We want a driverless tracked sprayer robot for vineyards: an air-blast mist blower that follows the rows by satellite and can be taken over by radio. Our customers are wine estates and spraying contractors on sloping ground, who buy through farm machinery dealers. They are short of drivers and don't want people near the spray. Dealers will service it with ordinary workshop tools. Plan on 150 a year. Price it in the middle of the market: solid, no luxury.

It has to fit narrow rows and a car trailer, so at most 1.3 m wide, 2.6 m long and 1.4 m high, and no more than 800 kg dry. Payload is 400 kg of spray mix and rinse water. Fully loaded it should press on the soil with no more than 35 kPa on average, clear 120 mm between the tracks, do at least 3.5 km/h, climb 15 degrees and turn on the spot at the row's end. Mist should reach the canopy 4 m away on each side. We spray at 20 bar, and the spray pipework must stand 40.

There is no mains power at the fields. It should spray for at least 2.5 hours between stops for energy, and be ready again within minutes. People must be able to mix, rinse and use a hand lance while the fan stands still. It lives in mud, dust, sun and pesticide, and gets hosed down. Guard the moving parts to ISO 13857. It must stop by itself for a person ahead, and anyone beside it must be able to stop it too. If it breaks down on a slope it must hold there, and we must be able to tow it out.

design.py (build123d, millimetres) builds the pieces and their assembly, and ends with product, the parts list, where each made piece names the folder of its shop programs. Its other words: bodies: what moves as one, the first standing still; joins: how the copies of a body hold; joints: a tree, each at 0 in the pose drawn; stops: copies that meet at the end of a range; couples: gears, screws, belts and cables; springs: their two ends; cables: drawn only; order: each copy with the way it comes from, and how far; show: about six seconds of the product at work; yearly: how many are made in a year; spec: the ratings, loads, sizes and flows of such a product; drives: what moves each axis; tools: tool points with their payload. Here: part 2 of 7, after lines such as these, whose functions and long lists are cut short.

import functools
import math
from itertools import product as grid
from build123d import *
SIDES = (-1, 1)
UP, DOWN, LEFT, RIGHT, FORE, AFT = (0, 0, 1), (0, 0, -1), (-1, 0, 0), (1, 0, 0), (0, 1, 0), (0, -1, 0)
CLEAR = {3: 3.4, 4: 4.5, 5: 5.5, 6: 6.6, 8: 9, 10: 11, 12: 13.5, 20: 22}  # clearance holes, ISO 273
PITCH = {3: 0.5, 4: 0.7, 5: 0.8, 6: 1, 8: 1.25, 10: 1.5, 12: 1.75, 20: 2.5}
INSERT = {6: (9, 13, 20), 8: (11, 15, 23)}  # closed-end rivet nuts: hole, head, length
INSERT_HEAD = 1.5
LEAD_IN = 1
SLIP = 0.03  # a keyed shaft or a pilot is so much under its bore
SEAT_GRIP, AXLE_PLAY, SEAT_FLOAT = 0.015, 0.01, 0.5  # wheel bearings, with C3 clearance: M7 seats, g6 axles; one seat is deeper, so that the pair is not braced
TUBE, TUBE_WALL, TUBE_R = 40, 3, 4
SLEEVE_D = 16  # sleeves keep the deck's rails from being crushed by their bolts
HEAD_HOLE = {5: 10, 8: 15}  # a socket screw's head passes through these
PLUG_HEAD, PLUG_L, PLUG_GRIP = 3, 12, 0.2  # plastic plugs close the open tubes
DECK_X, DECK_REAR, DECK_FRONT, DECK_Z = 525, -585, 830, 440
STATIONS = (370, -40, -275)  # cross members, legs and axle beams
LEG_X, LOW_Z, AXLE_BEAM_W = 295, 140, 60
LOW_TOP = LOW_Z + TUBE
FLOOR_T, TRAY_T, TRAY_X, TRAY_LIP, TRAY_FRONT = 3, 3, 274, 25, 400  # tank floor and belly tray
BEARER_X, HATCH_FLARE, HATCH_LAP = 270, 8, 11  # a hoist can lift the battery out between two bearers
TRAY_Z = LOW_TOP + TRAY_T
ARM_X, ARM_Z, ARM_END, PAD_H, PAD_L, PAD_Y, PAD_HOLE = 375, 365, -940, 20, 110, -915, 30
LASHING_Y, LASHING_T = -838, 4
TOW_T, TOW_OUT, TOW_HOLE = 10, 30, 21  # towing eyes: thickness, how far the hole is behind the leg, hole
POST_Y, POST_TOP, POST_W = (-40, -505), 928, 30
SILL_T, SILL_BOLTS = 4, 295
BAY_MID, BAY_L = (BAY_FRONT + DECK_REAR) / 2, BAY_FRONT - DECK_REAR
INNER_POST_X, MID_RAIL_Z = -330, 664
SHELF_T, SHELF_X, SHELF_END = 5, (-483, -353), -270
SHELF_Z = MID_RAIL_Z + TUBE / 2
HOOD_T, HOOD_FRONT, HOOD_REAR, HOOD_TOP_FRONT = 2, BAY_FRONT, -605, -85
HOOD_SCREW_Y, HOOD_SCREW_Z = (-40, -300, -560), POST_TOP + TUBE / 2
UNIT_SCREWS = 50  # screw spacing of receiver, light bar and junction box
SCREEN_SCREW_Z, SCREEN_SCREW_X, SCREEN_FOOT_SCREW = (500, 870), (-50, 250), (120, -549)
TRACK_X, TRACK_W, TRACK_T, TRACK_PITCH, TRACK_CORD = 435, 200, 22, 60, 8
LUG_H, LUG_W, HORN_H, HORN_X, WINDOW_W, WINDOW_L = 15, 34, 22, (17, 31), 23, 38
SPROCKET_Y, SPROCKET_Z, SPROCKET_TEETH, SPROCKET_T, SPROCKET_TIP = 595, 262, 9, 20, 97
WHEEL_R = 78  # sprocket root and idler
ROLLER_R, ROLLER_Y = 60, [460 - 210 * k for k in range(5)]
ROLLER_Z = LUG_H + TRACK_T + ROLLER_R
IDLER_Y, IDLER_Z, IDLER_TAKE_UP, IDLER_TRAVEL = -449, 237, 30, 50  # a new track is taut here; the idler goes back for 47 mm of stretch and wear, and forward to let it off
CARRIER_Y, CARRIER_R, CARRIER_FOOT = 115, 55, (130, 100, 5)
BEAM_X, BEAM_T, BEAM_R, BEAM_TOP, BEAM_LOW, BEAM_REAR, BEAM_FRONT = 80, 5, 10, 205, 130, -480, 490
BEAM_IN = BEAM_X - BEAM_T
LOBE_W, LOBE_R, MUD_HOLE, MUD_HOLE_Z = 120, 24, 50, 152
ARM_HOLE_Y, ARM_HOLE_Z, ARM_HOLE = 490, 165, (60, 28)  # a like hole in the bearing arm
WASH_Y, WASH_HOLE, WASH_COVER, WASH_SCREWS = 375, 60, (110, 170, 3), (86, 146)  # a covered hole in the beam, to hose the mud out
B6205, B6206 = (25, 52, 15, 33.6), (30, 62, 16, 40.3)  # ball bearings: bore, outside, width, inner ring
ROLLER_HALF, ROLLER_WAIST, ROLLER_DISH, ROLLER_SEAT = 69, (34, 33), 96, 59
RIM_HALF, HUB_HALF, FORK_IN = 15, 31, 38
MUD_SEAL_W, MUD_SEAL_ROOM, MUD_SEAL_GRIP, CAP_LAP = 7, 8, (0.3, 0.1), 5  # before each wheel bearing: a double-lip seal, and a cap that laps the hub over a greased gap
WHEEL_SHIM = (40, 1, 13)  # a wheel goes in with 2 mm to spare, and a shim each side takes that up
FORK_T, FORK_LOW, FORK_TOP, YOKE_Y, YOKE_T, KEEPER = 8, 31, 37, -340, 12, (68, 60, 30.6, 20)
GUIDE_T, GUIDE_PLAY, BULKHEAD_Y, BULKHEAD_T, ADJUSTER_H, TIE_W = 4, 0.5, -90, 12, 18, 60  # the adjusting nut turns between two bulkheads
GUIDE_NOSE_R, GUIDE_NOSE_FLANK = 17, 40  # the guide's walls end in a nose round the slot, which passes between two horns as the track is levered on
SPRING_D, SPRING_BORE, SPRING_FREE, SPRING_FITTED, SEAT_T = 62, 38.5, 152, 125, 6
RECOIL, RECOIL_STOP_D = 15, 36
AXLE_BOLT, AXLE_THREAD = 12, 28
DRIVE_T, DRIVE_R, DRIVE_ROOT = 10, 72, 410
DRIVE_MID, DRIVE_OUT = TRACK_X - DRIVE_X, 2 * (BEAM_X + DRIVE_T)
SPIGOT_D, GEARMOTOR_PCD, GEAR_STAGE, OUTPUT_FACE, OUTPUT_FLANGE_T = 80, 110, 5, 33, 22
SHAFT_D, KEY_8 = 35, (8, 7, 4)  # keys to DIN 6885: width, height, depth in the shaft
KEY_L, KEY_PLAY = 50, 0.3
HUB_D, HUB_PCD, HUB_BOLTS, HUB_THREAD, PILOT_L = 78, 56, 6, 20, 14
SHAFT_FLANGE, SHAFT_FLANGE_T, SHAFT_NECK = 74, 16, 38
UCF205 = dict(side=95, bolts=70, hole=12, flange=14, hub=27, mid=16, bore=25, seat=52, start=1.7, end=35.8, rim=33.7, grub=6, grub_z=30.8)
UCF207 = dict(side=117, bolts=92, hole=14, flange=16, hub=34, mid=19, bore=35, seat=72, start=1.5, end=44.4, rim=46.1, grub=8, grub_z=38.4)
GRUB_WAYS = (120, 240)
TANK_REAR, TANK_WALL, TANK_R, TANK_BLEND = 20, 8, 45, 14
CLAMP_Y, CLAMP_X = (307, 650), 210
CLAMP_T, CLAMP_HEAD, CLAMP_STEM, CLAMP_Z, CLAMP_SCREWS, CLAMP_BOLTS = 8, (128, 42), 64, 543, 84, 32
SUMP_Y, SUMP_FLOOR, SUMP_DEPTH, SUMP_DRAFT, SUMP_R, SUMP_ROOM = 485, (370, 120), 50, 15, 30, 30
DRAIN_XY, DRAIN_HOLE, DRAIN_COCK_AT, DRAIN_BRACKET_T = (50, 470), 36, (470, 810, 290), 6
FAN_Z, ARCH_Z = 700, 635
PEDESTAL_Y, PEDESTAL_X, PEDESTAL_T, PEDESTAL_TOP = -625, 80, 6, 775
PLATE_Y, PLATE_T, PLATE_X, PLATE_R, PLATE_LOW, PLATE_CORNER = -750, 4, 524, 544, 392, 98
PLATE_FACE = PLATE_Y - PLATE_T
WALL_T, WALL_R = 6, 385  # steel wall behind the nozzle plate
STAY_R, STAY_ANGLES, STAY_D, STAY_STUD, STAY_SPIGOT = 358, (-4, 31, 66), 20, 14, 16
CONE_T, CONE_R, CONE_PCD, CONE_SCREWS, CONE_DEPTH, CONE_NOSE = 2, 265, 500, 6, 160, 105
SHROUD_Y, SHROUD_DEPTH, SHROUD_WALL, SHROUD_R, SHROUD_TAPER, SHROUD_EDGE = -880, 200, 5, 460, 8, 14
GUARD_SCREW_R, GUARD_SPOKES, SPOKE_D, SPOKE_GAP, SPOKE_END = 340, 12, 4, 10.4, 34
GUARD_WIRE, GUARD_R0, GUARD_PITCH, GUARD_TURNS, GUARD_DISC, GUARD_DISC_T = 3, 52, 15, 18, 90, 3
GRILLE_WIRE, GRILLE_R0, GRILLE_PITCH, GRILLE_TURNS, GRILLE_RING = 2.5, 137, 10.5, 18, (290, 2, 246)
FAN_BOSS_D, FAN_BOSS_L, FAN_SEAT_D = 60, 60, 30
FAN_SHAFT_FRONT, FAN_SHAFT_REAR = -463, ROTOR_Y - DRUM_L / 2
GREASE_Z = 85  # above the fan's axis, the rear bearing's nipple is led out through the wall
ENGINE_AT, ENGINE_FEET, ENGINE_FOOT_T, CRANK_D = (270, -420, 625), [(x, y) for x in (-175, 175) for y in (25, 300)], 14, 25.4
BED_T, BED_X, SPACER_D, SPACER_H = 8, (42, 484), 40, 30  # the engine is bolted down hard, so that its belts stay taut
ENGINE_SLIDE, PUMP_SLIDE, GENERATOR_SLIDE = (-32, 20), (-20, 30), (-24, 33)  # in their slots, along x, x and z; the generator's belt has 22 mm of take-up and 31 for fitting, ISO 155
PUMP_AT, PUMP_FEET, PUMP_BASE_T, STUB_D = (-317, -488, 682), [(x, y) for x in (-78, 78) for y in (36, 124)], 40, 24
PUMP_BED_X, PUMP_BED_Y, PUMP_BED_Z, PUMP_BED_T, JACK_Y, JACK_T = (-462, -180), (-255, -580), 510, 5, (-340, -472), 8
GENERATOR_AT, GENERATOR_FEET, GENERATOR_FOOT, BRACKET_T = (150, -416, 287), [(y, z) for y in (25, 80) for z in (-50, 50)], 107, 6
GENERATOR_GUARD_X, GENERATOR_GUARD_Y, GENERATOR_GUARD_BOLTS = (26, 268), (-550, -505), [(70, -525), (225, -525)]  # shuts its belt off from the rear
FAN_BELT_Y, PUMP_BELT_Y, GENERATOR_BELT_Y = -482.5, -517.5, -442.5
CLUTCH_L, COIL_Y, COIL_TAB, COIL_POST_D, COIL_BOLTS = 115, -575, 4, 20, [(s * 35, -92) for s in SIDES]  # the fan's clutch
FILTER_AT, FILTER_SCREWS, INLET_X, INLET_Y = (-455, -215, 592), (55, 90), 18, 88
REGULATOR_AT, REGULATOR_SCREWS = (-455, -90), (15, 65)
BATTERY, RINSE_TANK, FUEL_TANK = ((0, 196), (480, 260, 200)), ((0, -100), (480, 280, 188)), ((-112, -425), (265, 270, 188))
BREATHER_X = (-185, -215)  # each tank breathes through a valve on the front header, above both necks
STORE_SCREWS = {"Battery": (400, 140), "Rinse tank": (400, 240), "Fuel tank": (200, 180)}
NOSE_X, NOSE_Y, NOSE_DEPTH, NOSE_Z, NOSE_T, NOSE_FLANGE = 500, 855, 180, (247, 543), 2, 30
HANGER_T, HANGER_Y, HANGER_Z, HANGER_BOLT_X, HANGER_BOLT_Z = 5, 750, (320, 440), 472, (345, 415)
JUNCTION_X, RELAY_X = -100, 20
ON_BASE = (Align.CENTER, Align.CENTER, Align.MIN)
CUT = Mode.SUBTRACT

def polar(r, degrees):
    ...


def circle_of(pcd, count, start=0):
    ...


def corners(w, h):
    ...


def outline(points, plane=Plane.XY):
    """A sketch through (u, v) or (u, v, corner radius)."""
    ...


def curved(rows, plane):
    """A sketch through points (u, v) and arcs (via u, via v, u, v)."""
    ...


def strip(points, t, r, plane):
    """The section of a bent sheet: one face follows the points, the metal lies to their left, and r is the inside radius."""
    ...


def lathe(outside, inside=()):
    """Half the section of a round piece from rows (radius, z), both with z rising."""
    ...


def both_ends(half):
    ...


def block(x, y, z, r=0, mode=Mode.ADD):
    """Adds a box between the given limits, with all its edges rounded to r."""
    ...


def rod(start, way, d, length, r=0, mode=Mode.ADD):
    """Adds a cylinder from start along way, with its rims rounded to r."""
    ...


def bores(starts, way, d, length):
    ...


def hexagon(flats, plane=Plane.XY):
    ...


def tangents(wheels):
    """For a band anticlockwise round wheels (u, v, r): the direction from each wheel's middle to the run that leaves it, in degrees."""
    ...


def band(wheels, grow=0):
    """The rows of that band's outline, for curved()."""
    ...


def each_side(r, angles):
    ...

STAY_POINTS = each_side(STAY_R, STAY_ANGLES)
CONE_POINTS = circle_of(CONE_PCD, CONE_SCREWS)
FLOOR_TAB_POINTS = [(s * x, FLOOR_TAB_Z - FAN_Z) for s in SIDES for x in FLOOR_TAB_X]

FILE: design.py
GUARD_RADII = [GUARD_R0 + GUARD_PITCH * k / 2 for k in range(2 * GUARD_TURNS)]
GRILLE_RADII = [GRILLE_R0 + GRILLE_PITCH * k / 2 for k in range(2 * GRILLE_TURNS)]
GUARD_LEG, GRILLE_LEG, GRILLE_Z = GUARD_SCREW_R - SPOKE_END, GUARD_SCREW_R - GRILLE_RING[2] / 2 - 3, INSERT_HEAD + SPOKE_D


def spiral(radii, pitch, wire):
    """A guard's rings are one wire, wound in half circles that grow by half the pitch."""
    with BuildPart() as coil:
        for k, r in enumerate(radii):
            way = 1 - 2 * (k % 2)
            middle = -way * pitch / 4
            with BuildSketch(Plane.XZ):
                with Locations((middle + way * r, 0)):
                    Circle(wire / 2)
            revolve(axis=Axis((middle, 0, 0), UP), revolution_arc=180, clean=False)
    return coil.part


def hairpin(leg):
    """A spoke whose eye takes the screw."""
    half = SPOKE_GAP / 2
    with BuildPart() as spoke:
        with BuildLine() as path:
            Line((-leg, -half), (0, -half))
            ThreePointArc((0, -half), (half, 0), (0, half))
            Line((0, half), (-leg, half))
        with BuildSketch(Plane((-leg, -half, 0), z_dir=RIGHT)):
            Circle(SPOKE_D / 2)
        sweep(path=path.wire())
    return spoke.part


def make_guard_coil():
    return spiral(GUARD_RADII, GUARD_PITCH, GUARD_WIRE)


def make_guard_spoke():
    return hairpin(GUARD_LEG)


def make_grille_coil():
    return spiral(GRILLE_RADII, GRILLE_PITCH, GRILLE_WIRE)


def make_grille_spoke():
    return hairpin(GRILLE_LEG)


def disc(d, t, hole=0):
    with BuildPart() as part:
        Cylinder(d / 2, t, align=ON_BASE)
        if hole:
            Hole(hole / 2)
    return part.part


def make_guard_disc():
    return disc(GUARD_DISC, GUARD_DISC_T)


def make_grille_ring():
    """Closes the grille round the air cone's nose."""
    return disc(*GRILLE_RING)


# ---------------------------------------------------------------- tracks; x runs across the track from its middle

TRACK_WHEELS = [(SPROCKET_Y, SPROCKET_Z, WHEEL_R), (IDLER_Y, IDLER_Z, WHEEL_R), (ROLLER_Y[-1], ROLLER_Z, ROLLER_R), (ROLLER_Y[0], ROLLER_Z, ROLLER_R)]
TOP_RUN, FRONT_RUN = tangents(TRACK_WHEELS)[0], tangents(TRACK_WHEELS)[-1]
SPROCKET_TURN = FRONT_RUN + (TOP_RUN - FRONT_RUN) % 360 / 2  # a tooth points into the middle of the wrap
CARRIER_Z = SPROCKET_Z + (WHEEL_R - CARRIER_R - (CARRIER_Y - SPROCKET_Y) * polar(1, TOP_RUN)[0]) / polar(1, TOP_RUN)[1]


def track_links(shift):
    """A place for each link on the track's inner face: x across, y along, z outward."""
    cord = curved(band(TRACK_WHEELS, TRACK_CORD), Plane.YZ).face().outer_wire()
    links, places = round(cord.length / TRACK_PITCH), []
    start = cord.param_at_point((0, SPROCKET_Y + polar(WHEEL_R + TRACK_CORD, SPROCKET_TURN)[0], SPROCKET_Z + polar(WHEEL_R + TRACK_CORD, SPROCKET_TURN)[1]))
    for k in range(links):
        u = (start + (k + shift) / links) % 1
        point, out = cord.position_at(u), cord.tangent_at(u).cross(Vector(RIGHT))
        out *= math.copysign(1, out.dot(point - Vector(0, 0, IDLER_Z)))
        places.append(Location(Plane(point - out * TRACK_CORD, RIGHT, out)))
    return places


def make_track():
    with BuildPart() as lug:
        extrude(outline([(-LUG_W / 2, TRACK_T - 4), (LUG_W / 2, TRACK_T - 4), (9, TRACK_T + LUG_H), (-9, TRACK_T + LUG_H)], Plane.YZ.offset(WINDOW_W / 2 + 3)), (TRACK_W - WINDOW_W) / 2 - 4)
    with BuildPart() as horn:
        extrude(outline([(-13, 3), (-6, -HORN_H), (6, -HORN_H), (13, 3)], Plane.YZ.offset(HORN_X[0])), HORN_X[1] - HORN_X[0])
    window = Solid.make_box(WINDOW_W, WINDOW_L, 2 * TRACK_T, Plane((-WINDOW_W / 2, -WINDOW_L / 2, -TRACK_T / 2)))
    with BuildPart() as track:
        extrude(curved(band(TRACK_WHEELS, TRACK_T), Plane.YZ), TRACK_W / 2, both=True)
        extrude(curved(band(TRACK_WHEELS), Plane.YZ), TRACK_W / 2, both=True, mode=CUT)
        add([p * window for p in track_links(0)], mode=CUT)
        add([p * Rot(0, 0, turn) * lug.part for shift, turn in ((0, 0), (0.5, 180)) for p in track_links(shift)])  # two staggered rows
        add([p * Rot(0, 0, turn) * horn.part for p in track_links(0.5) for turn in (0, 180)])
        block((-TRACK_W, TRACK_W), (IDLER_Y, SPROCKET_Y), (-LUG_H, 0), mode=CUT)  # the ground flattens the lugs
    return track.part


# ---------------------------------------------------------------- chassis: sawn tube along z, about its middle

SQUARE, AXLE_BEAM, PAD = (TUBE, TUBE, TUBE_WALL, TUBE_R), (AXLE_BEAM_W, TUBE, TUBE_WALL, TUBE_R), (TUBE, PAD_H, 2, 3)
POST = (POST_W, TUBE, TUBE_WALL, TUBE_R)
DECK_MID, INSIDE_X, POST_IN = (DECK_FRONT + DECK_REAR) / 2, DECK_X - TUBE, DECK_X - POST_W
WALL_Y = PLATE_Y + WALL_T
ARM_ROOT, POST_Z = DECK_REAR - TUBE, (DECK_Z + SILL_T + POST_TOP) / 2


def tube_section(size, plane=Plane.XY):
    w, h, wall, r = size
    with BuildSketch(plane) as section:
        RectangleRounded(w, h, r)
        RectangleRounded(w - 2 * wall, h - 2 * wall, r - wall, mode=CUT)
    return section.sketch


def tube(length, size=SQUARE, mitred=False, through=(), one_wall=()):
    """Mitres leave the +x side long. Holes (z, d) run along x, through both walls or the +x wall only."""
    w = size[0]
    with BuildPart() as bar:
        extrude(tube_section(size), length / 2, both=True)
        for s in SIDES if mitred else ():
            split(bisect_by=Plane((0, 0, s * (length - w) / 2), z_dir=(1, 0, -s)))
        for holes, depth in ((through, w), (one_wall, w / 2)):
            for z, d in holes:
                bores([(w / 2, 0, z)], LEFT, d, depth)
    return bar.part


def make_side_rail():
    holes = [y + s * CLAMP_BOLTS / 2 for y in CLAMP_Y for s in SIDES] + [BAY_MID + s * SILL_BOLTS / 2 for s in SIDES]
    return tube(DECK_FRONT - DECK_REAR, mitred=True, through=[(y - DECK_MID, SLEEVE_D) for y in holes])


def make_front_rail():
    return tube(2 * DECK_X, mitred=True, through=[(a * CLAMP_X + b * CLAMP_BOLTS / 2, SLEEVE_D) for a, b in grid(SIDES, SIDES)])


def make_rail_sleeve():
    return disc(SLEEVE_D, TUBE, CLEAR[10])


def make_rear_rail():
    return tube(2 * DECK_X, mitred=True)


def make_cross_member():
    return tube(2 * INSIDE_X)


def make_floor_bearer():
    return tube(STATIONS[0] - STATIONS[1] - TUBE)


def make_leg():
    return tube(DECK_Z - TUBE - LOW_TOP)


def make_rear_leg():
    return tube(DECK_Z - TUBE - LOW_Z)


def make_low_rail():
    return tube(2 * LEG_X - TUBE)


def make_axle_beam():
    return tube(2 * (TRACK_X - BEAM_X), AXLE_BEAM)


def make_axle_stub():
    """Carries an axle beam on inside the track beam, so that both flanges bear on it"""
    return tube(2 * BEAM_IN, AXLE_BEAM)


def make_arm_rail():
    """One on each rear leg; between them the belly is open aft."""
    return tube(ARM_X - LEG_X + TUBE)


def make_fan_arm():
    middle = (ARM_ROOT + ARM_END) / 2
    with BuildPart() as arm:
        add(tube(ARM_ROOT - ARM_END, through=[(PAD_Y - middle, HEAD_HOLE[8])]))
        bores([(0, -TUBE / 2, LASHING_Y - middle)], FORE, CLEAR[8], TUBE)
    return arm.part


def make_lashing_lug():
    """Takes a strap's hook for transport; x runs forward from its bolt."""
    return plate([(-14, 18, 5), (52, 18, 5), (52, -12, 5), (30, -20, 6), (30, -46, 12), (-2, -46, 12), (-14, -14, 6)], LASHING_T, {CLEAR[8]: [(0, 0)], 14: [(15, -32)]})


def make_towing_eye():
    """Laps a rear leg's outer face; x runs forward from its hole."""
    return plate([(-24, -19, 18), (66, -19, 3), (66, 19, 3), (-24, 19, 18)], TOW_T, {TOW_HOLE: [(0, 0)]})


def make_shroud_pad():
    with BuildPart() as pad:
        extrude(tube_section(PAD), PAD_L)
        for way, d in ((AFT, CLEAR[8]), (FORE, HEAD_HOLE[8])):
            bores([(0, 0, PAD_HOLE)], way, d, PAD_H / 2)
    return pad.part


def make_wall_brace():
    return tube(DECK_REAR - WALL_Y)


def make_post():
    return tube(POST_TOP - DECK_Z - SILL_T, POST)


def make_screen_post():
    return tube(POST_TOP - DECK_Z - SILL_T, POST, one_wall=[(z - POST_Z, INSERT[6][0]) for z in SCREEN_SCREW_Z])


def make_top_rail():
    return tube(BAY_L, one_wall=[(y - BAY_MID, INSERT[6][0]) for y in HOOD_SCREW_Y])


def make_rear_header():
    return tube(2 * POST_IN, one_wall=[(x, INSERT[6][0]) for x in SCREEN_SCREW_X])


def make_front_header():
    screws = [JUNCTION_X + s * UNIT_SCREWS for s in SIDES]
    return tube(2 * POST_IN, through=[(x, CLEAR[5]) for x in (*screws, RELAY_X, *BREATHER_X)], one_wall=[(x, HEAD_HOLE[5]) for x in screws])


def make_inner_post():
    return tube(POST_TOP - TUBE - SHELF_Z)


def make_mid_rail():
    return tube(POST_IN + INNER_POST_X + TUBE / 2)


def make_tube_plug():
    bore = TUBE - 2 * TUBE_WALL
    with BuildPart() as plug:
        with BuildSketch():
            RectangleRounded(TUBE, TUBE, TUBE_R)
        extrude(amount=PLUG_HEAD)
        fillet(plug.edges().group_by(Axis.Z)[-1], 2)
        extrude(tube_section((bore - 2, bore - 2, 2, 3)), -PLUG_L)
        for z in (-3, -6, -9):  # fins, as they sit in the tube; free, they stand 0.4 further out
            extrude(tube_section((bore + PLUG_GRIP, bore + PLUG_GRIP, 2.5, 3), Plane.XY.offset(z)), -1)
    return plug.part


def plate(points, t, holes=None):
    """A flat plate on z = 0 with holes {diameter: places}."""
    with BuildPart() as part:
        extrude(outline(points), t)
        for d, places in (holes or {}).items():
            bores([(*p, 0) for p in places], UP, d, t)
    return part.part


def rectangle(x, y, r=3):
    return [(x[0], y[0], r), (x[1], y[0], r), (x[1], y[1], r), (x[0], y[1], r)]


def make_sill():
    """An angle under the posts that laps the deck rail; z points outward from the rail's face."""
    top = TUBE / 2
    with BuildPart() as sill:
        extrude(strip([(-top, 0), (top, 0), (top, -TUBE)], SILL_T, TUBE_R, Plane.YZ), BAY_L / 2, both=True)
        bores([(s * SILL_BOLTS / 2, 0, 0) for s in SIDES], UP, CLEAR[10], SILL_T)
    return sill.part


FILTER_BOLTS = [(FILTER_AT[0] + x, FILTER_AT[1]) for x in FILTER_SCREWS]
REGULATOR_BOLTS = [(REGULATOR_AT[0], REGULATOR_AT[1] - y) for y in REGULATOR_SCREWS]


def make_valve_shelf():
    return plate(rectangle(SHELF_X, (SHELF_END, POST_Y[0] + 14), 8), SHELF_T, {CLEAR[8]: FILTER_BOLTS + REGULATOR_BOLTS})


def hatch_outline(gap=0):
    """Wider in front, so that the floor round it holds it in place."""
    rear, front = STATIONS[1] + TUBE / 2 - HATCH_LAP - gap, STATIONS[0] - TUBE / 2 + HATCH_LAP + gap
    narrow, wide = (BEARER_X + s * HATCH_FLARE + gap for s in SIDES)
    return [(-narrow, rear, 6), (narrow, rear, 6), (wide, front, 6), (-wide, front, 6)]


def make_tank_floor():
    x = DECK_X - 12
    with BuildPart() as floor:
        extrude(outline(rectangle((-x, x), (TANK_REAR, DECK_FRONT - 12), 10)), FLOOR_T)
        extrude(outline(hatch_outline(1)), FLOOR_T, mode=CUT)
        with BuildSketch():
            with Locations((0, SUMP_Y)):
                RectangleRounded(*(size + 2 * SUMP_ROOM for size in SUMP_FLOOR), SUMP_R + SUMP_ROOM)
        extrude(amount=FLOOR_T, mode=CUT)
        bores([(u, 700, 0) for u in (-300, 0, 300)], UP, 40, FLOOR_T)  # drain holes
    return floor.part


def make_drain_bracket():
    """Hangs under the front rail."""
    top = DECK_Z - TUBE - DRAIN_COCK_AT[2]
    return plate([(-16, top), (-26, -24, 12), (26, -24, 12), (16, top)], DRAIN_BRACKET_T, {27: [(0, 0)]})


def make_battery_hatch():
    return plate(hatch_outline(), FLOOR_T, {40: [(s * 150, 165) for s in SIDES]})  # finger holes


STORES = {"Battery": BATTERY, "Rinse tank": RINSE_TANK, "Fuel tank": FUEL_TANK}
STORE_BOLTS = [(STORES[name][0][0] + x, STORES[name][0][1] + y) for name, spacing in STORE_SCREWS.items() for x, y in corners(*spacing)]
BRACKET_X = GENERATOR_AT[0] + GENERATOR_FOOT


def make_belly_tray():
    with BuildPart() as tray:
        extrude(strip([(-TRAY_X, TRAY_LIP), (-TRAY_X, 0), (TRAY_X, 0), (TRAY_X, TRAY_LIP)], TRAY_T, TRAY_T, Plane.XZ.offset(-TRAY_FRONT)), TRAY_FRONT - DECK_REAR - 8)
        bores([(*p, 0) for p in STORE_BOLTS], UP, CLEAR[8], TRAY_T)
        bores([(*p, 0) for p in GENERATOR_GUARD_BOLTS], UP, CLEAR[6], TRAY_T)
    return tray.part


def make_generator_guard():
    (left, right), (rear, front) = GENERATOR_GUARD_X, GENERATOR_GUARD_Y
    with BuildPart() as guard:
        extrude(strip([(rear, DECK_Z - TUBE - 3 - TRAY_Z), (rear, 0), (front, 0)], HOOD_T, HOOD_T, Plane.YZ.offset(left)), right - left)
        bores([(*p, 0) for p in GENERATOR_GUARD_BOLTS], UP, CLINCH_HOLE, HOOD_T)
    return guard.part


def slots(points, slide, d, depth, way):
    """Cuts a slot at each point that lets a bolt move between the two ends of slide."""
    with BuildSketch() as cuts:
        with Locations(*[Vector(p) + Vector(way) * (sum(slide) / 2) for p in points]):
            SlotOverall(d + slide[1] - slide[0], d, rotation=Vector(RIGHT).get_angle(Vector(way)))
    extrude(cuts.sketch, depth, mode=CUT)

def make_generator_bracket():
    """Stands between belly tray and engine bed; x forward and y up from the generator's shaft."""
    with BuildPart() as bracket:
        extrude(outline(rectangle((0, 98), (TRAY_Z - GENERATOR_AT[2], DECK_Z - GENERATOR_AT[2]), 2)), BRACKET_T)
        slots(GENERATOR_FEET, GENERATOR_SLIDE, CLEAR[8], BRACKET_T, FORE)
    return bracket.part


ENGINE_BOLTS = [(ENGINE_AT[0] + x, ENGINE_AT[1] + y) for x, y in ENGINE_FEET]


def make_engine_bed():
    with BuildPart() as bed:
        extrude(outline(rectangle(BED_X, (DECK_REAR + 12, STATIONS[1] + 8), 10)), BED_T)
        for x, y in (((-160, 125), (DECK_REAR + 50, GENERATOR_BELT_Y + 24)), ((-130, 110), (STATIONS[2] + 40, STATIONS[1] - 50))):  # the belt's way, and the oil drain's
            extrude(outline(rectangle([ENGINE_AT[0] + u for u in x], y, 12)), BED_T, mode=CUT)
        slots(ENGINE_BOLTS, ENGINE_SLIDE, CLEAR[10], BED_T, RIGHT)
        bores([(*SCREEN_FOOT_SCREW, 0)], UP, 6, BED_T)
    return bed.part


PUMP_BOLTS = [(PUMP_AT[0] + x, PUMP_AT[1] + y) for x, y in PUMP_FEET]
JACK_Z, JACK_X = PUMP_BED_Z + PUMP_BASE_T / 2, PUMP_BED_X[0] + 14


def make_pump_bed():
    (a, b), high = PUMP_BED_X, PUMP_BED_Z - DECK_Z
    with BuildPart() as bed:
        extrude(strip([(b, 0), (b, high), (a, high), (a, 0)], PUMP_BED_T, PUMP_BED_T, Plane.XZ.offset(-PUMP_BED_Y[0])), PUMP_BED_Y[0] - PUMP_BED_Y[1])
        slots(PUMP_BOLTS, PUMP_SLIDE, CLEAR[10], high, RIGHT)  # the pump slides to tension its belt
    return bed.part


def make_jack_bar():
    return plate(rectangle((JACK_Y[1] - 20, JACK_Y[0] + 20), (0, PUMP_BASE_T), 2), JACK_T, {CLEAR[10]: [(y, PUMP_BASE_T / 2) for y in JACK_Y]})


def make_nose_hanger():
    high, x = HANGER_Z[1] - HANGER_Z[0], DECK_X + HANGER_T
    with BuildPart() as hanger:
        extrude(strip([(HANGER_BOLT_X - 28, NOSE_Y), (x, NOSE_Y), (x, HANGER_Y)][::-1], HANGER_T, HANGER_T, Plane.XY), high / 2, both=True)
        bores([(HANGER_BOLT_X, NOSE_Y, z - sum(HANGER_Z) / 2) for z in HANGER_BOLT_Z], AFT, CLEAR[10], HANGER_T)
    return hanger.part


# ---------------------------------------------------------------- running gear

GUIDE_IN, GUIDE_TOP = FORK_IN + FORK_T + GUIDE_PLAY, IDLER_Z + FORK_TOP + GUIDE_PLAY
IDLER_HUB_R, CARRIER_HUB_R = 40, 32
GUIDE_FRONT, GUIDE_REAR = BULKHEAD_Y - ADJUSTER_H - GUIDE_PLAY, IDLER_Y - IDLER_TAKE_UP - GUIDE_NOSE_R


def idler_slot(plane):
    """The room for the idler's hub, caps and rim, over its whole travel."""
    hub, rim = IDLER_Y + IDLER_TRAVEL + IDLER_HUB_R, IDLER_Y + IDLER_TRAVEL + WHEEL_R + 2
    half = [(FORK_IN, BEAM_REAR - 1), (FORK_IN, hub, 4), (RIM_HALF + 3, hub, 4), (RIM_HALF + 3, rim, 4)]
    return outline(half + [(-p[0], *p[1:]) for p in half[::-1]], plane)


def mud_hole(u, v, width, height, plane):
    """An arch on a level sill."""
    return curved([(u - width / 2, v), (u + width / 2, v), (u, v + height, u - width / 2, v)], plane)


def make_track_beam():
    """A channel whose flanges reach down to each roller's axle."""
    side = [(BEAM_REAR, BEAM_TOP), (BEAM_REAR, BEAM_TOP - 35), (BEAM_REAR + 25, BEAM_LOW)]
    for y in ROLLER_Y[::-1]:
        side += [(y - LOBE_W / 2, BEAM_LOW, 10), (y - 16, ROLLER_Z - LOBE_R, 16), (y + 16, ROLLER_Z - LOBE_R, 16), (y + LOBE_W / 2, BEAM_LOW, 10)]
    side[-1:] = [(BEAM_FRONT, ROLLER_Z + 10), (BEAM_FRONT, BEAM_TOP)]
    with BuildPart() as beam:
        extrude(strip([(BEAM_X, 0), (BEAM_X, BEAM_TOP), (-BEAM_X, BEAM_TOP), (-BEAM_X, 0)], BEAM_T, BEAM_R, Plane.XZ.offset(-BEAM_FRONT)), BEAM_FRONT - BEAM_REAR)
        extrude(outline(side, Plane.YZ), BEAM_X, both=True, mode=Mode.INTERSECT)
        extrude(idler_slot(Plane.XY.offset(BEAM_TOP)), -BEAM_T, mode=CUT)
        extrude(outline(rectangle((-TIE_W / 2, TIE_W / 2), (GUIDE_FRONT, BULKHEAD_Y)), Plane.XY.offset(BEAM_TOP)), -BEAM_T, mode=CUT)  # the spanner's jaws swing through it
        bores([(0, WASH_Y, BEAM_TOP)], DOWN, WASH_HOLE, BEAM_T)
        bores([(x, WASH_Y + y, BEAM_TOP) for x, y in corners(*WASH_SCREWS)], DOWN, 6, BEAM_T)
        bores([(-BEAM_X, y, ROLLER_Z) for y in ROLLER_Y], RIGHT, CLEAR[AXLE_BOLT], 2 * BEAM_X)
        for y in ROLLER_Y[1:]:
            extrude(mud_hole(y + 25, MUD_HOLE_Z, MUD_HOLE, 18, Plane.YZ), BEAM_X, both=True, mode=CUT)
    return beam.part


def make_beam_cover():
    w, length, t = WASH_COVER
    return plate(rectangle((-w / 2, w / 2), (-length / 2, length / 2), 8), t, {CLEAR[6]: corners(*WASH_SCREWS)})


def drive_arm(holes):
    """About the sprocket's axis, x forward and y up; its tail laps the track beam."""
    tail = [(DRIVE_ROOT + 8 - SPROCKET_Y, z - SPROCKET_Z, 8) for z in (BEAM_TOP - 25, LOW_Z + 8)] + [(BEAM_FRONT + 40 - SPROCKET_Y, LOW_Z + 12 - SPROCKET_Z, 12)]
    with BuildPart() as arm:
        extrude(curved(band([(0, 0, DRIVE_R), *tail]), Plane.XY), DRIVE_T)
        for d, places in holes.items():
            bores([(*p, 0) for p in places], UP, d, DRIVE_T)
    return arm.part


GEARMOTOR_SCREWS = circle_of(GEARMOTOR_PCD, 4)


def make_motor_arm():
    return drive_arm({SPIGOT_D: [(0, 0)], CLEAR[12]: GEARMOTOR_SCREWS})


def make_bearing_arm():
    """The drive shaft passes through it, and a key reaches the screws of sprocket and gearmotor."""
    with BuildPart() as arm:
        add(drive_arm({SHAFT_FLANGE + 2: [(0, 0)], 10: corners(UCF205["bolts"], UCF205["bolts"]), 14: GEARMOTOR_SCREWS}))
        extrude(mud_hole(ARM_HOLE_Y - SPROCKET_Y, ARM_HOLE_Z - SPROCKET_Z, *ARM_HOLE, Plane.XY), DRIVE_T, mode=CUT)
    return arm.part


def turned(outside, inside=()):
    with BuildPart() as part:
        revolve(lathe(outside, inside), Axis.Z)
    return part.part


def bearing_seats(bearing, mouth, beyond=()):
    """Rows of a wheel's bore, with a seat for a bearing and its seal at each end."""
    r, floor = (bearing[1] - SEAT_GRIP) / 2, mouth - MUD_SEAL_ROOM - bearing[2]
    low, high = ([(bearing[1] / 2 - 5, z), (r, z), (r, mouth - LEAD_IN), (r + LEAD_IN, mouth), *beyond] for z in (floor, floor - SEAT_FLOAT))
    return [(u, -z) for u, z in low[::-1]] + high


ROLLER_OUT = both_ends([ROLLER_WAIST, (ROLLER_R, ROLLER_WAIST[1]), (ROLLER_R, ROLLER_HALF - 2), (ROLLER_R - 2, ROLLER_HALF)])
ROLLER_IN = bearing_seats(B6205, ROLLER_SEAT, [(ROLLER_DISH / 2 - 3, ROLLER_SEAT), (ROLLER_DISH / 2 + 3, ROLLER_HALF)])


def wheel_rows(r, hub):
    return both_ends([(r, RIM_HALF - 2), (r - 2, RIM_HALF), (hub + 2, RIM_HALF), (hub, RIM_HALF + 2), (hub, HUB_HALF - LEAD_IN), (hub - LEAD_IN, HUB_HALF)])


IDLER_OUT, IDLER_IN = wheel_rows(WHEEL_R, IDLER_HUB_R), bearing_seats(B6206, HUB_HALF)
CARRIER_OUT, CARRIER_IN = wheel_rows(CARRIER_R, CARRIER_HUB_R), bearing_seats(B6205, HUB_HALF)


def make_roller():
    return turned(ROLLER_OUT, ROLLER_IN)


def make_idler():
    return turned(IDLER_OUT, IDLER_IN)


def make_carrier_wheel():
    return turned(CARRIER_OUT, CARRIER_IN)


def axle_rows(bearing, mouth, span):
    """An axle that ends just short of its brackets, so that the bolts clamp the caps and the inner rings on its shoulders."""
    r, shoulder, end = (bearing[0] - AXLE_PLAY) / 2, mouth - MUD_SEAL_ROOM - bearing[2], span - 0.5
    return both_ends([(bearing[0] / 2 + 3, shoulder), (r, shoulder), (r, end - LEAD_IN), (r - LEAD_IN, end)])


def sleeve_r(bearing):
    return round(bearing[3] / 2 - 0.5)


def cap_rows(bearing, length):
    """A spacer on the inner ring, on which the seal runs, with a disc that keeps stones and twine off it. length: beyond the wheel's mouth."""
    ring, rim, bore = sleeve_r(bearing), bearing[1] / 2 + CAP_LAP, bearing[0] / 2 + 0.1
    face, end = MUD_SEAL_ROOM + 1, MUD_SEAL_ROOM + length
    back = [(rim, end)] if end - face < 8 else [(rim, face + 3), (ring + 1, face + 3), (ring + 1, end)]
    return [(ring - 0.6, 0), (ring, 1.2), (ring, face), (rim, face), *back], [(bore, 0), (bore, end)]


def mud_seal(bearing):
    """A rubber-cased shaft seal to DIN 3760 AS, with both lips as they are moulded."""
    (lip, case), ring, w = MUD_SEAL_GRIP, sleeve_r(bearing), MUD_SEAL_W
    r = bearing[1] / 2 + case
    with BuildPart() as seal:
        revolve(outline([(r, 0), (r, w), (ring + 1.5, w), (ring - lip, w - 0.5), (ring + 1.5, w - 2), (ring + 1.5, 3), (ring - lip, 1.5), (ring + 1, 0), (ring + 3.5, 0), (ring + 3.5, 4.5), (r - 2, 4.5), (r - 2, 0)], Plane.XZ), Axis.Z)
    return seal.part


BEAM_SPAN, FORK_SPAN = BEAM_IN - WHEEL_SHIM[1], FORK_IN - WHEEL_SHIM[1]
ROLLER_AXLE, IDLER_AXLE, CARRIER_AXLE = axle_rows(B6205, ROLLER_SEAT, BEAM_SPAN), axle_rows(B6206, HUB_HALF, FORK_SPAN), axle_rows(B6205, HUB_HALF, FORK_SPAN)
ROLLER_CAP, IDLER_CAP, CARRIER_CAP = cap_rows(B6205, BEAM_SPAN - ROLLER_SEAT), cap_rows(B6206, FORK_SPAN - HUB_HALF), cap_rows(B6205, FORK_SPAN - HUB_HALF)
TAP_RUNOUT = 6  # the drill goes so much deeper than the thread


def blind_thread(end, way, d, depth):
    """Cuts a tapped hole, and the core hole beyond it."""
    bores([end], way, d, depth)
    bores([end], way, d - PITCH[d], depth + TAP_RUNOUT)


def axle(rows):
    with BuildPart() as shaft:
        revolve(lathe(rows), Axis.Z)
        for s in SIDES:
            blind_thread((0, 0, s * rows[-1][1]), (0, 0, -s), AXLE_BOLT, AXLE_THREAD - 2)
    return shaft.part


def make_roller_axle():
    return axle(ROLLER_AXLE)


def make_idler_axle():
    return axle(IDLER_AXLE)


def make_carrier_axle():
    return axle(CARRIER_AXLE)


def make_roller_cap():
    return turned(*ROLLER_CAP)


def make_idler_cap():
    return turned(*IDLER_CAP)


def make_carrier_cap():
    return turned(*CARRIER_CAP)


def inner_ring(bearing):
    return disc(bearing[3], bearing[2], bearing[0])


def outer_ring(bearing):
    return disc(bearing[1], bearing[2], bearing[3] + 0.1)


def make_carrier_foot():
    w, length, t = CARRIER_FOOT
    return plate(rectangle((-w / 2, w / 2), (-length / 2, length / 2), 6), t)


def make_carrier_bracket():
    foot = BEAM_TOP + CARRIER_FOOT[2] - CARRIER_Z
    return plate([(-42, foot, 1), (42, foot, 1), (30, 24, 12), (-30, 24, 12)], FORK_T, {CLEAR[AXLE_BOLT]: [(0, 0)]})


def make_fork_cheek():
    return plate(rectangle((-26, YOKE_Y + YOKE_T - IDLER_Y), (-FORK_LOW, FORK_TOP - 3), 4), FORK_T, {CLEAR[AXLE_BOLT]: [(0, 0)]})


def make_fork_yoke():
    return plate(rectangle((-FORK_IN, FORK_IN), (2 - FORK_TOP, FORK_LOW), 1), YOKE_T, {21: [(0, 0)]})


def make_bolt_keeper():
    """Keeps the tension bolt from turning with its adjusting nut, over the whole recoil."""
    w, h, flats, t = KEEPER
    with BuildPart() as keeper:
        extrude(outline(rectangle((-w / 2, w / 2), (-h / 2, h / 2), 6)), t)
        extrude(hexagon(flats), t, mode=CUT)
    return keeper.part


def make_recoil_stop():
    """Guides the spring, and meets its seat before the idler meets the tension bolt's head."""
    return disc(RECOIL_STOP_D, SPRING_FITTED - RECOIL, CLEAR[20])


def make_fork_guide():
    """A hood on the track beam; the idler's bolt heads run in its slots, and only a tie of its roof spans the adjusting nut, so that a 30 mm spanner swings 45 degrees."""
    x, top, front = GUIDE_IN + GUIDE_T, GUIDE_TOP + GUIDE_T, GUIDE_FRONT
    flank, rise = math.radians(GUIDE_NOSE_FLANK), IDLER_Z - BEAM_TOP
    apex = IDLER_Y - IDLER_TAKE_UP - GUIDE_NOSE_R / math.sin(flank)
    heel = apex + rise / math.tan(flank)
    with BuildPart() as guide:
        extrude(strip([(x, BEAM_TOP), (x, top), (-x, top), (-x, BEAM_TOP)], GUIDE_T, GUIDE_T, Plane.XZ.offset(-front)), front - apex)
        extrude(outline([(front, BEAM_TOP), (front, top), (heel, top), (heel, IDLER_Z + rise), (apex, IDLER_Z, GUIDE_NOSE_R), (heel, BEAM_TOP)], Plane.YZ), x, both=True, mode=Mode.INTERSECT)
        block((-TIE_W / 2, TIE_W / 2), (front, BULKHEAD_Y + BULKHEAD_T + 6), (GUIDE_TOP, top))
        extrude(outline(rectangle((-RIM_HALF - 3, RIM_HALF + 3), (GUIDE_REAR - 9, IDLER_Y + IDLER_TRAVEL + WHEEL_R + 2), 4), Plane.XY.offset(top)), -GUIDE_T, mode=CUT)
        extrude(outline(rectangle((-HUB_HALF - 1, HUB_HALF + 1), (GUIDE_REAR - 9, IDLER_Y + IDLER_TRAVEL + IDLER_HUB_R), 4), Plane.XY.offset(top)), -GUIDE_T, mode=CUT)
        with BuildSketch(Plane.YZ):
            with Locations((IDLER_Y + (IDLER_TRAVEL - IDLER_TAKE_UP) / 2, IDLER_Z)):
                SlotOverall(IDLER_TRAVEL + IDLER_TAKE_UP + 18, 19)
        extrude(amount=x, both=True, mode=CUT)
    return guide.part


def make_bulkhead():
    low, high = BEAM_TOP - IDLER_Z, GUIDE_TOP - IDLER_Z
    return plate([(-GUIDE_IN, low), (GUIDE_IN, low), (GUIDE_IN, high, GUIDE_T + 1), (-GUIDE_IN, high, GUIDE_T + 1)], BULKHEAD_T, {CLEAR[20]: [(0, 0)]})


def make_recoil_spring():
    return disc(SPRING_D, SPRING_FITTED, SPRING_BORE)


def make_spring_seat():
    return disc(SPRING_D, SEAT_T, 21)


# ---------------------------------------------------------------- track drives

def keyseat(z, d, key):
    """Cuts a shaft's keyseat on its +x side, about z."""
    with BuildSketch(Plane((d / 2 - key[2], 0, z), UP, RIGHT)) as seat:
        SlotOverall(KEY_L, key[0])
    extrude(seat.sketch, key[1], mode=CUT)


def keyway(d, key, z):
    """Cuts a hub's keyway on its +x side."""
    block((0, d / 2 + key[1] - key[2] + KEY_PLAY), (-key[0] / 2, key[0] / 2), z, mode=CUT)


def parallel_key(key):
    with BuildPart() as bar:
        with BuildSketch():
            SlotOverall(KEY_L, key[0])
        extrude(amount=key[1])
    return bar.part


SHAFT_R, STUB_R, DISC_Z = (SHAFT_D - SLIP) / 2, (UCF205["bore"] - SLIP) / 2, DRIVE_MID - SPROCKET_T / 2
FLANGE_Z, PILOT_END = (DISC_Z + SPROCKET_T, DISC_Z + SPROCKET_T + SHAFT_FLANGE_T), OUTPUT_FACE - PILOT_L
DRIVE_SHAFT = [(SHAFT_R - LEAD_IN, PILOT_END), (SHAFT_R, PILOT_END + LEAD_IN), (SHAFT_R, FLANGE_Z[0]), *[(SHAFT_FLANGE / 2, z) for z in FLANGE_Z], (SHAFT_NECK / 2, FLANGE_Z[1]),
               (SHAFT_NECK / 2, DRIVE_OUT + UCF205["start"]), (STUB_R, DRIVE_OUT + UCF205["start"]), (STUB_R, DRIVE_OUT + 37), (STUB_R - LEAD_IN, DRIVE_OUT + 38)]
HUB_OUT = [(HUB_D / 2 - LEAD_IN, OUTPUT_FACE), (HUB_D / 2, OUTPUT_FACE + LEAD_IN), (HUB_D / 2, DISC_Z - LEAD_IN), (HUB_D / 2 - LEAD_IN, DISC_Z)]


def plain_bore(d, z0, z1):
    return [(d / 2 + LEAD_IN, z0), (d / 2, z0 + LEAD_IN), (d / 2, z1 - LEAD_IN), (d / 2 + LEAD_IN, z1)]


HUB_IN = plain_bore(SHAFT_D, OUTPUT_FACE, DISC_Z)
HUB_POINTS = circle_of(HUB_PCD, HUB_BOLTS, 30)


def make_drive_shaft():
    """Its pilot centres sprocket and hub on the reducer's flange, and its stub runs in the outer bearing."""
    with BuildPart() as shaft:
        revolve(lathe(DRIVE_SHAFT), Axis.Z)
        bores([(*p, FLANGE_Z[0]) for p in HUB_POINTS], UP, CLEAR[10], SHAFT_FLANGE_T)
    return shaft.part


def make_sprocket_hub():
    with BuildPart() as hub:
        revolve(lathe(HUB_OUT, HUB_IN), Axis.Z)
        bores([(*p, DISC_Z) for p in HUB_POINTS], DOWN, CLEAR[10], DISC_Z - OUTPUT_FACE)
    return hub.part


def make_sprocket():
    with BuildPart() as sprocket:
        with BuildSketch():
            Circle(WHEEL_R)
            tooth = outline([(WHEEL_R - 4, -16), (SPROCKET_TIP, -6, 4), (SPROCKET_TIP, 6, 4), (WHEEL_R - 4, 16)])
            with PolarLocations(0, SPROCKET_TEETH):
                add(tooth)
            Circle(SHAFT_D / 2 + 0.25, mode=CUT)
            with Locations(*HUB_POINTS):
                Circle(CLEAR[10] / 2, mode=CUT)
        extrude(amount=SPROCKET_T)
    return sprocket.part


def flange_housing(unit):
    """A UCF bearing unit's housing with its outer ring."""
    with BuildPart() as housing:
        with BuildSketch():
            RectangleRounded(unit["side"], unit["side"], (unit["side"] - unit["bolts"]) / 2)
        extrude(amount=unit["flange"])
        fillet(housing.edges().group_by(Axis.Z)[-1], 1.5)
        rod((0, 0, 2), UP, unit["seat"] + 16, unit["hub"] - 2, r=3)
        rod((0, 0, unit["mid"] + 3), FORE, 6, unit["seat"] / 2 + 14)  # grease nipple
        bores([(0, 0, 0)], UP, unit["rim"] + 0.1, unit["hub"])
        bores([(0, 0, 0), (0, 0, unit["mid"] + 8)], UP, unit["seat"] - 2, unit["mid"] - 8 + 4 * (unit["hub"] > 2 * unit["mid"]))
        bores([(*p, 0) for p in corners(unit["bolts"], unit["bolts"])], UP, unit["hole"], unit["flange"])
    return housing.part


def flange_ring(unit):
    with BuildPart() as ring:
        rod((0, 0, unit["start"]), UP, unit["rim"], unit["end"] - unit["start"])
        bores([(0, 0, 0)], UP, unit["bore"], unit["end"])
        for turn in GRUB_WAYS:
            bores([(0, 0, unit["grub_z"])], (*polar(1, turn), 0), unit["grub"], unit["rim"])
    return ring.part


# The gearmotor: two planetary stages of 5:1, a 115 x 50 brushless motor, a brake and an encoder; z runs inboard from its face
GEAR_RING, GEAR_SUN, GEAR_END, MOTOR_END, BRAKE_END, COVER_END, GEARMOTOR_D = 108, 27, 118, 232, 284, 312, 130
OUTPUT_D, TAPER, TAPER_Z, MOTOR_SHAFT, MOTOR_BEARING_Z, STATOR_Z = 50, (50, 80, 20), (2, 30), 20, (GEAR_END + 2, MOTOR_END - 16), (150, 200)
B6204_D = 47
MOTOR_PLUGS, MOTOR_PLUG_OUT = {"motor": 175, "signal": 210}, 92  # along the housing, on its front
LEVER_Z, LEVER_ROOT, LEVER_END, LEVER_BOOT = 262, 47, 180, 24  # the brake's hand release points forward, and latches open for towing


def make_reducer_case():
    with BuildPart() as case:
        r = GEARMOTOR_D / 2
        revolve(lathe([(SPIGOT_D / 2 - LEAD_IN, -8), (SPIGOT_D / 2 - 0.03, -7), (SPIGOT_D / 2 - 0.03, 0), (r, 0), (r, 48), (r - 3, 51), (r - 3, 104), (r, 107), (r, GEAR_END)],
                      [(34, -8), (34, 2), (TAPER[1] / 2, 2), (TAPER[1] / 2, 22), (35, 22), (35, 30), (TAPER[1] / 2, 30), (TAPER[1] / 2, 52), (GEAR_RING / 2, 52), (GEAR_RING / 2, 108), (16, 108), (16, GEAR_END)]), Axis.Z)
        bores([(*p, 0) for p in GEARMOTOR_SCREWS], UP, 12, 24)
        rod((0, r - 6, 80), FORE, 16, 9)  # oil plug
    return case.part


def planet_carrier(z, height):
    """Adds a carrier plate that ends at z, with three planets beyond it; their teeth are not drawn."""
    rod((0, 0, z), DOWN, GEAR_RING - 12, 8)
    for x, y in circle_of((GEAR_RING + GEAR_SUN) / 2, 3):
        rod((x, y, z), UP, 12, 1)
        rod((x, y, z + 1), UP, (GEAR_RING - GEAR_SUN) / 2 - 0.6, height)


def make_reducer_output():
    with BuildPart() as output:
        rod((0, 0, -OUTPUT_FACE), UP, OUTPUT_D, OUTPUT_FACE + 54)
        planet_carrier(62, 18)
        rod((0, 0, -OUTPUT_FACE), UP, HUB_D, OUTPUT_FLANGE_T)
        bores([(0, 0, -OUTPUT_FACE)], UP, SHAFT_D, PILOT_L + 2)
        bores([(*p, -OUTPUT_FACE) for p in HUB_POINTS], UP, 10, HUB_THREAD)
    return output.part


def make_reducer_stage():
    with BuildPart() as stage:
        rod((0, 0, 62), UP, GEAR_SUN - 0.2, 21)
        planet_carrier(90, 14)
    return stage.part


def make_output_bearing():
    with BuildPart() as bearing:  # taper roller bearing 32010, 50 x 80 x 20
        revolve(lathe([(TAPER[1] / 2, 0), (TAPER[1] / 2, TAPER[2])], [(OUTPUT_D / 2 + 0.03, 0), (OUTPUT_D / 2 + 0.03, TAPER[2])]), Axis.Z)
        for z in (0, TAPER[2] - 3):
            revolve(outline([(30, z), (36, z), (36, z + 3), (30, z + 3)], Plane.XZ), Axis.Z, mode=CUT)
    return bearing.part


def make_output_seal():
    lip = OUTPUT_D / 2 - 0.4  # radial shaft seal 50 x 68 x 8, its lip towards the oil
    with BuildPart() as seal:
        revolve(outline([(34, 0), (34, 8), (32, 8), (32, 2), (28, 2), (lip + 2, 5.5), (lip + 2, 7), (lip + 1, 7), (lip, 6), (26.5, 0)], Plane.XZ), Axis.Z)
    return seal.part


def make_motor_housing():
    r = GEARMOTOR_D / 2
    with BuildPart() as housing:
        seats = [(B6204_D / 2, GEAR_END), (B6204_D / 2, GEAR_END + 16), (57.5, GEAR_END + 16), (57.5, MOTOR_END - 16), (B6204_D / 2, MOTOR_END - 16), (B6204_D / 2, MOTOR_END)]
        revolve(lathe([(r, GEAR_END), (r, GEAR_END + 14), (r - 3, GEAR_END + 14), (r - 3, MOTOR_END - 14), (r, MOTOR_END - 14), (r, MOTOR_END)], seats), Axis.Z)
        with Locations((0, 0, (GEAR_END + MOTOR_END) / 2)):
            with PolarLocations(r, 20, 9):
                Box(10, 3, MOTOR_END - GEAR_END - 28)
        block((r - 6, r + 12), (-22, 22), (GEAR_END + 36, MOTOR_END - 6), r=3)
        for z in MOTOR_PLUGS.values():
            rod((r + 12, 0, z), RIGHT, 24, MOTOR_PLUG_OUT - r - 12, r=2)
    return housing.part


def make_motor_stator():
    a, b = STATOR_Z
    return turned([(54, a - 10), (54, a), (57.5, a), (57.5, b), (54, b), (54, b + 10)], [(45, a - 10), (45, a), (42, a), (42, b), (45, b), (45, b + 10)])


def make_motor_rotor():
    with BuildPart() as rotor:
        rod((0, 0, 90), UP, GEAR_SUN - 0.2, 16)  # the first sun
        rod((0, 0, 106), UP, MOTOR_SHAFT, BRAKE_END + 14 - 106)
        rod((0, 0, GEAR_END + 16), UP, 27, MOTOR_END - GEAR_END - 32)
        rod((0, 0, STATOR_Z[0]), UP, 82.6, STATOR_Z[1] - STATOR_Z[0])
    return rotor.part


def make_motor_bearing():
    return disc(B6204_D, 14, MOTOR_SHAFT + 0.06)


def make_brake_body():
    with BuildPart() as brake:
        rod((0, 0, MOTOR_END + 11), UP, 118, BRAKE_END - MOTOR_END - 15, r=1)
        for x, y in circle_of(106, 3):
            rod((x, y, MOTOR_END), UP, 10, 11)
        bores([(0, 0, MOTOR_END)], UP, 40, BRAKE_END - MOTOR_END)
        bores([(LEVER_ROOT, 0, LEVER_Z)], RIGHT, 10, 20)
    return brake.part


def make_brake_lever():
    with BuildPart() as lever:
        rod((LEVER_ROOT, 0, LEVER_Z), RIGHT, 10, LEVER_END - LEVER_ROOT - 10)
        rod((GEARMOTOR_D / 2 - 5, 0, LEVER_Z), RIGHT, LEVER_BOOT, 22, r=1)  # the boot that seals the cover
        rod((LEVER_END, 0, LEVER_Z), LEFT, 22, 50, r=8)
    return lever.part


def make_brake_disc():
    return turned([(46, MOTOR_END + 0.3), (46, MOTOR_END + 10.7), (17, MOTOR_END + 10.7), (17, MOTOR_END + 22)], [(MOTOR_SHAFT / 2, MOTOR_END + 0.3), (MOTOR_SHAFT / 2, MOTOR_END + 22)])


def make_encoder_ring():
    return disc(51, 10, MOTOR_SHAFT)


def make_encoder_reader():
    with BuildPart() as reader:
        block((26, 44), (-12, 12), (BRAKE_END - 4, BRAKE_END + 14), r=1)
    return reader.part


def make_motor_cover():
    r = GEARMOTOR_D / 2
    with BuildPart() as cover:
        revolve(outline([(r, MOTOR_END), (r, COVER_END, 10), (0, COVER_END), (0, COVER_END - 3), (r - 3, COVER_END - 3, 7), (r - 3, MOTOR_END)], Plane.XZ), Axis.Z)
        bores([(0, 0, LEVER_Z)], RIGHT, LEVER_BOOT, r)
    return cover.part


# ---------------------------------------------------------------- fan; z points aft

FAN_BOLTS = corners(UCF207["bolts"], UCF207["bolts"])


def make_fan_wall():
    foot = DECK_Z - TUBE - FAN_Z
    with BuildPart() as wall:
        extrude(curved([(-WALL_R, foot), (WALL_R, foot), (WALL_R, 0), (0, WALL_R, -WALL_R, 0)], Plane.XY), WALL_T)
        holes = {60: [(0, 0)], CLEAR[12]: FAN_BOLTS, CLEAR[8]: STAY_POINTS, 6: [*CONE_POINTS, *FLOOR_TAB_POINTS, (0, GREASE_Z)], 110: each_side(165, (-30, 30)), 70: each_side(285, (-14, 14, 48, 81))}
        for d, places in holes.items():
            bores([(*p, 0) for p in places], UP, d, WALL_T)
    return wall.part


def make_pedestal():
    depth, x = PEDESTAL_Y - WALL_Y, PEDESTAL_X
    with BuildPart() as pedestal:
        extrude(strip([(-x, depth), (-x, 0), (x, 0), (x, depth)], PEDESTAL_T, 8, Plane((0, DECK_Z - FAN_Z, 0), RIGHT, AFT)), DECK_Z - PEDESTAL_TOP)
        bores([(0, 0, 0)], UP, 60, PEDESTAL_T)
        bores([(*p, 0) for p in FAN_BOLTS], UP, CLEAR[12], PEDESTAL_T)
    return pedestal.part


def make_coil_post():
    with BuildPart() as post:
        rod((0, 0, 0), DOWN, COIL_POST_D, COIL_Y - PEDESTAL_Y)
        blind_thread((0, 0, 0), DOWN, 8, STAY_THREAD)
    return post.part


GREASE_STEM = WALL_T + 4


def make_grease_point():
    with BuildPart() as nipple:
        rod((0, 0, 0), DOWN, 6, GREASE_STEM)
        extrude(hexagon(11), 6)
        rod((0, 0, 6), UP, 6.5, 9, r=2)
    return nipple.part


CONE_BEND, CONE_FLANGE = 8, 32
CONE_LINE = [(25, 0), (CONE_NOSE, 0, CONE_BEND), (CONE_NOSE + 32, 95, 150), (CONE_R - CONE_FLANGE, CONE_DEPTH - CONE_T, 20), (CONE_R, CONE_DEPTH - CONE_T)]


def cone_face(grow=0):
    """Rows (radius, z, corner radius) of the cone's inside, from its nose, or of the face that lies grow outside it."""
    ways = [(Vector(b[:2]) - Vector(a[:2])).normalized() for a, b in zip(CONE_LINE, CONE_LINE[1:])]
    rows = []
    for p, a, b in zip(CONE_LINE, [ways[0], *ways], [*ways, ways[-1]]):
        shift = Vector(a.Y + b.Y, -a.X - b.X) * (grow / (1 + a.dot(b)))
        rows.append((p[0] + shift.X, p[1] + shift.Y, *[r + math.copysign(grow, a.cross(b).Z) for r in p[2:]]))
    return rows


def make_air_cone():
    with BuildPart() as cone:
        revolve(outline(cone_face() + cone_face(CONE_T)[::-1], Plane.XZ), Axis.Z)
        bores([(*p, CONE_DEPTH) for p in CONE_POINTS], DOWN, CLEAR[6], 3 * CONE_T)
    return cone.part


STAY_L = PLATE_FACE - SHROUD_Y - INSERT_HEAD
# Its spigot passes through the nozzle plate and bears on the steel wall, so that the bolt does not crush the plastic
STAY_OUT = [(STAY_SPIGOT / 2 - 0.5, -PLATE_T), (STAY_SPIGOT / 2, 0.5 - PLATE_T), (STAY_SPIGOT / 2, 0), (STAY_D / 2, 0), (STAY_D / 2, STAY_L), (4, STAY_L), (4, STAY_L + STAY_STUD - LEAD_IN), (4 - LEAD_IN, STAY_L + STAY_STUD)]

STAY_THREAD, SHAFT_THREAD = 22, 24


def make_shroud_stay():
    with BuildPart() as stay:
        revolve(lathe(STAY_OUT), Axis.Z)
        blind_thread((0, 0, -PLATE_T), UP, 8, STAY_THREAD)
    return stay.part


FAN_SHAFT_L, FAN_SEAT_R = FAN_SHAFT_FRONT - FAN_SHAFT_REAR - 1, (FAN_SEAT_D - SLIP) / 2  # each end stops short of its hub's face
FAN_SHOULDER = FAN_SHAFT_L + 1 - FAN_BOSS_L
FAN_SHAFT = [(FAN_SEAT_R - LEAD_IN, 1), (FAN_SEAT_R, 1 + LEAD_IN), (FAN_SEAT_R, CLUTCH_L), (SHAFT_R, CLUTCH_L),
             (SHAFT_R, FAN_SHOULDER), (FAN_SEAT_R, FAN_SHOULDER), (FAN_SEAT_R, FAN_SHAFT_L - LEAD_IN), (FAN_SEAT_R - LEAD_IN, FAN_SHAFT_L)]
FAN_KEYS = (CLUTCH_L - 45, FAN_SHOULDER + 30)


def make_fan_shaft():
    """Clutch and rotor are each clamped on a shoulder."""
    with BuildPart() as shaft:
        revolve(lathe(FAN_SHAFT), Axis.Z)
        for z in FAN_KEYS:
            keyseat(z, FAN_SEAT_D, KEY_8)
        blind_thread((0, 0, 1), UP, 10, SHAFT_THREAD)
        blind_thread((0, 0, FAN_SHAFT_L), DOWN, 10, SHAFT_THREAD)
    return shaft.part
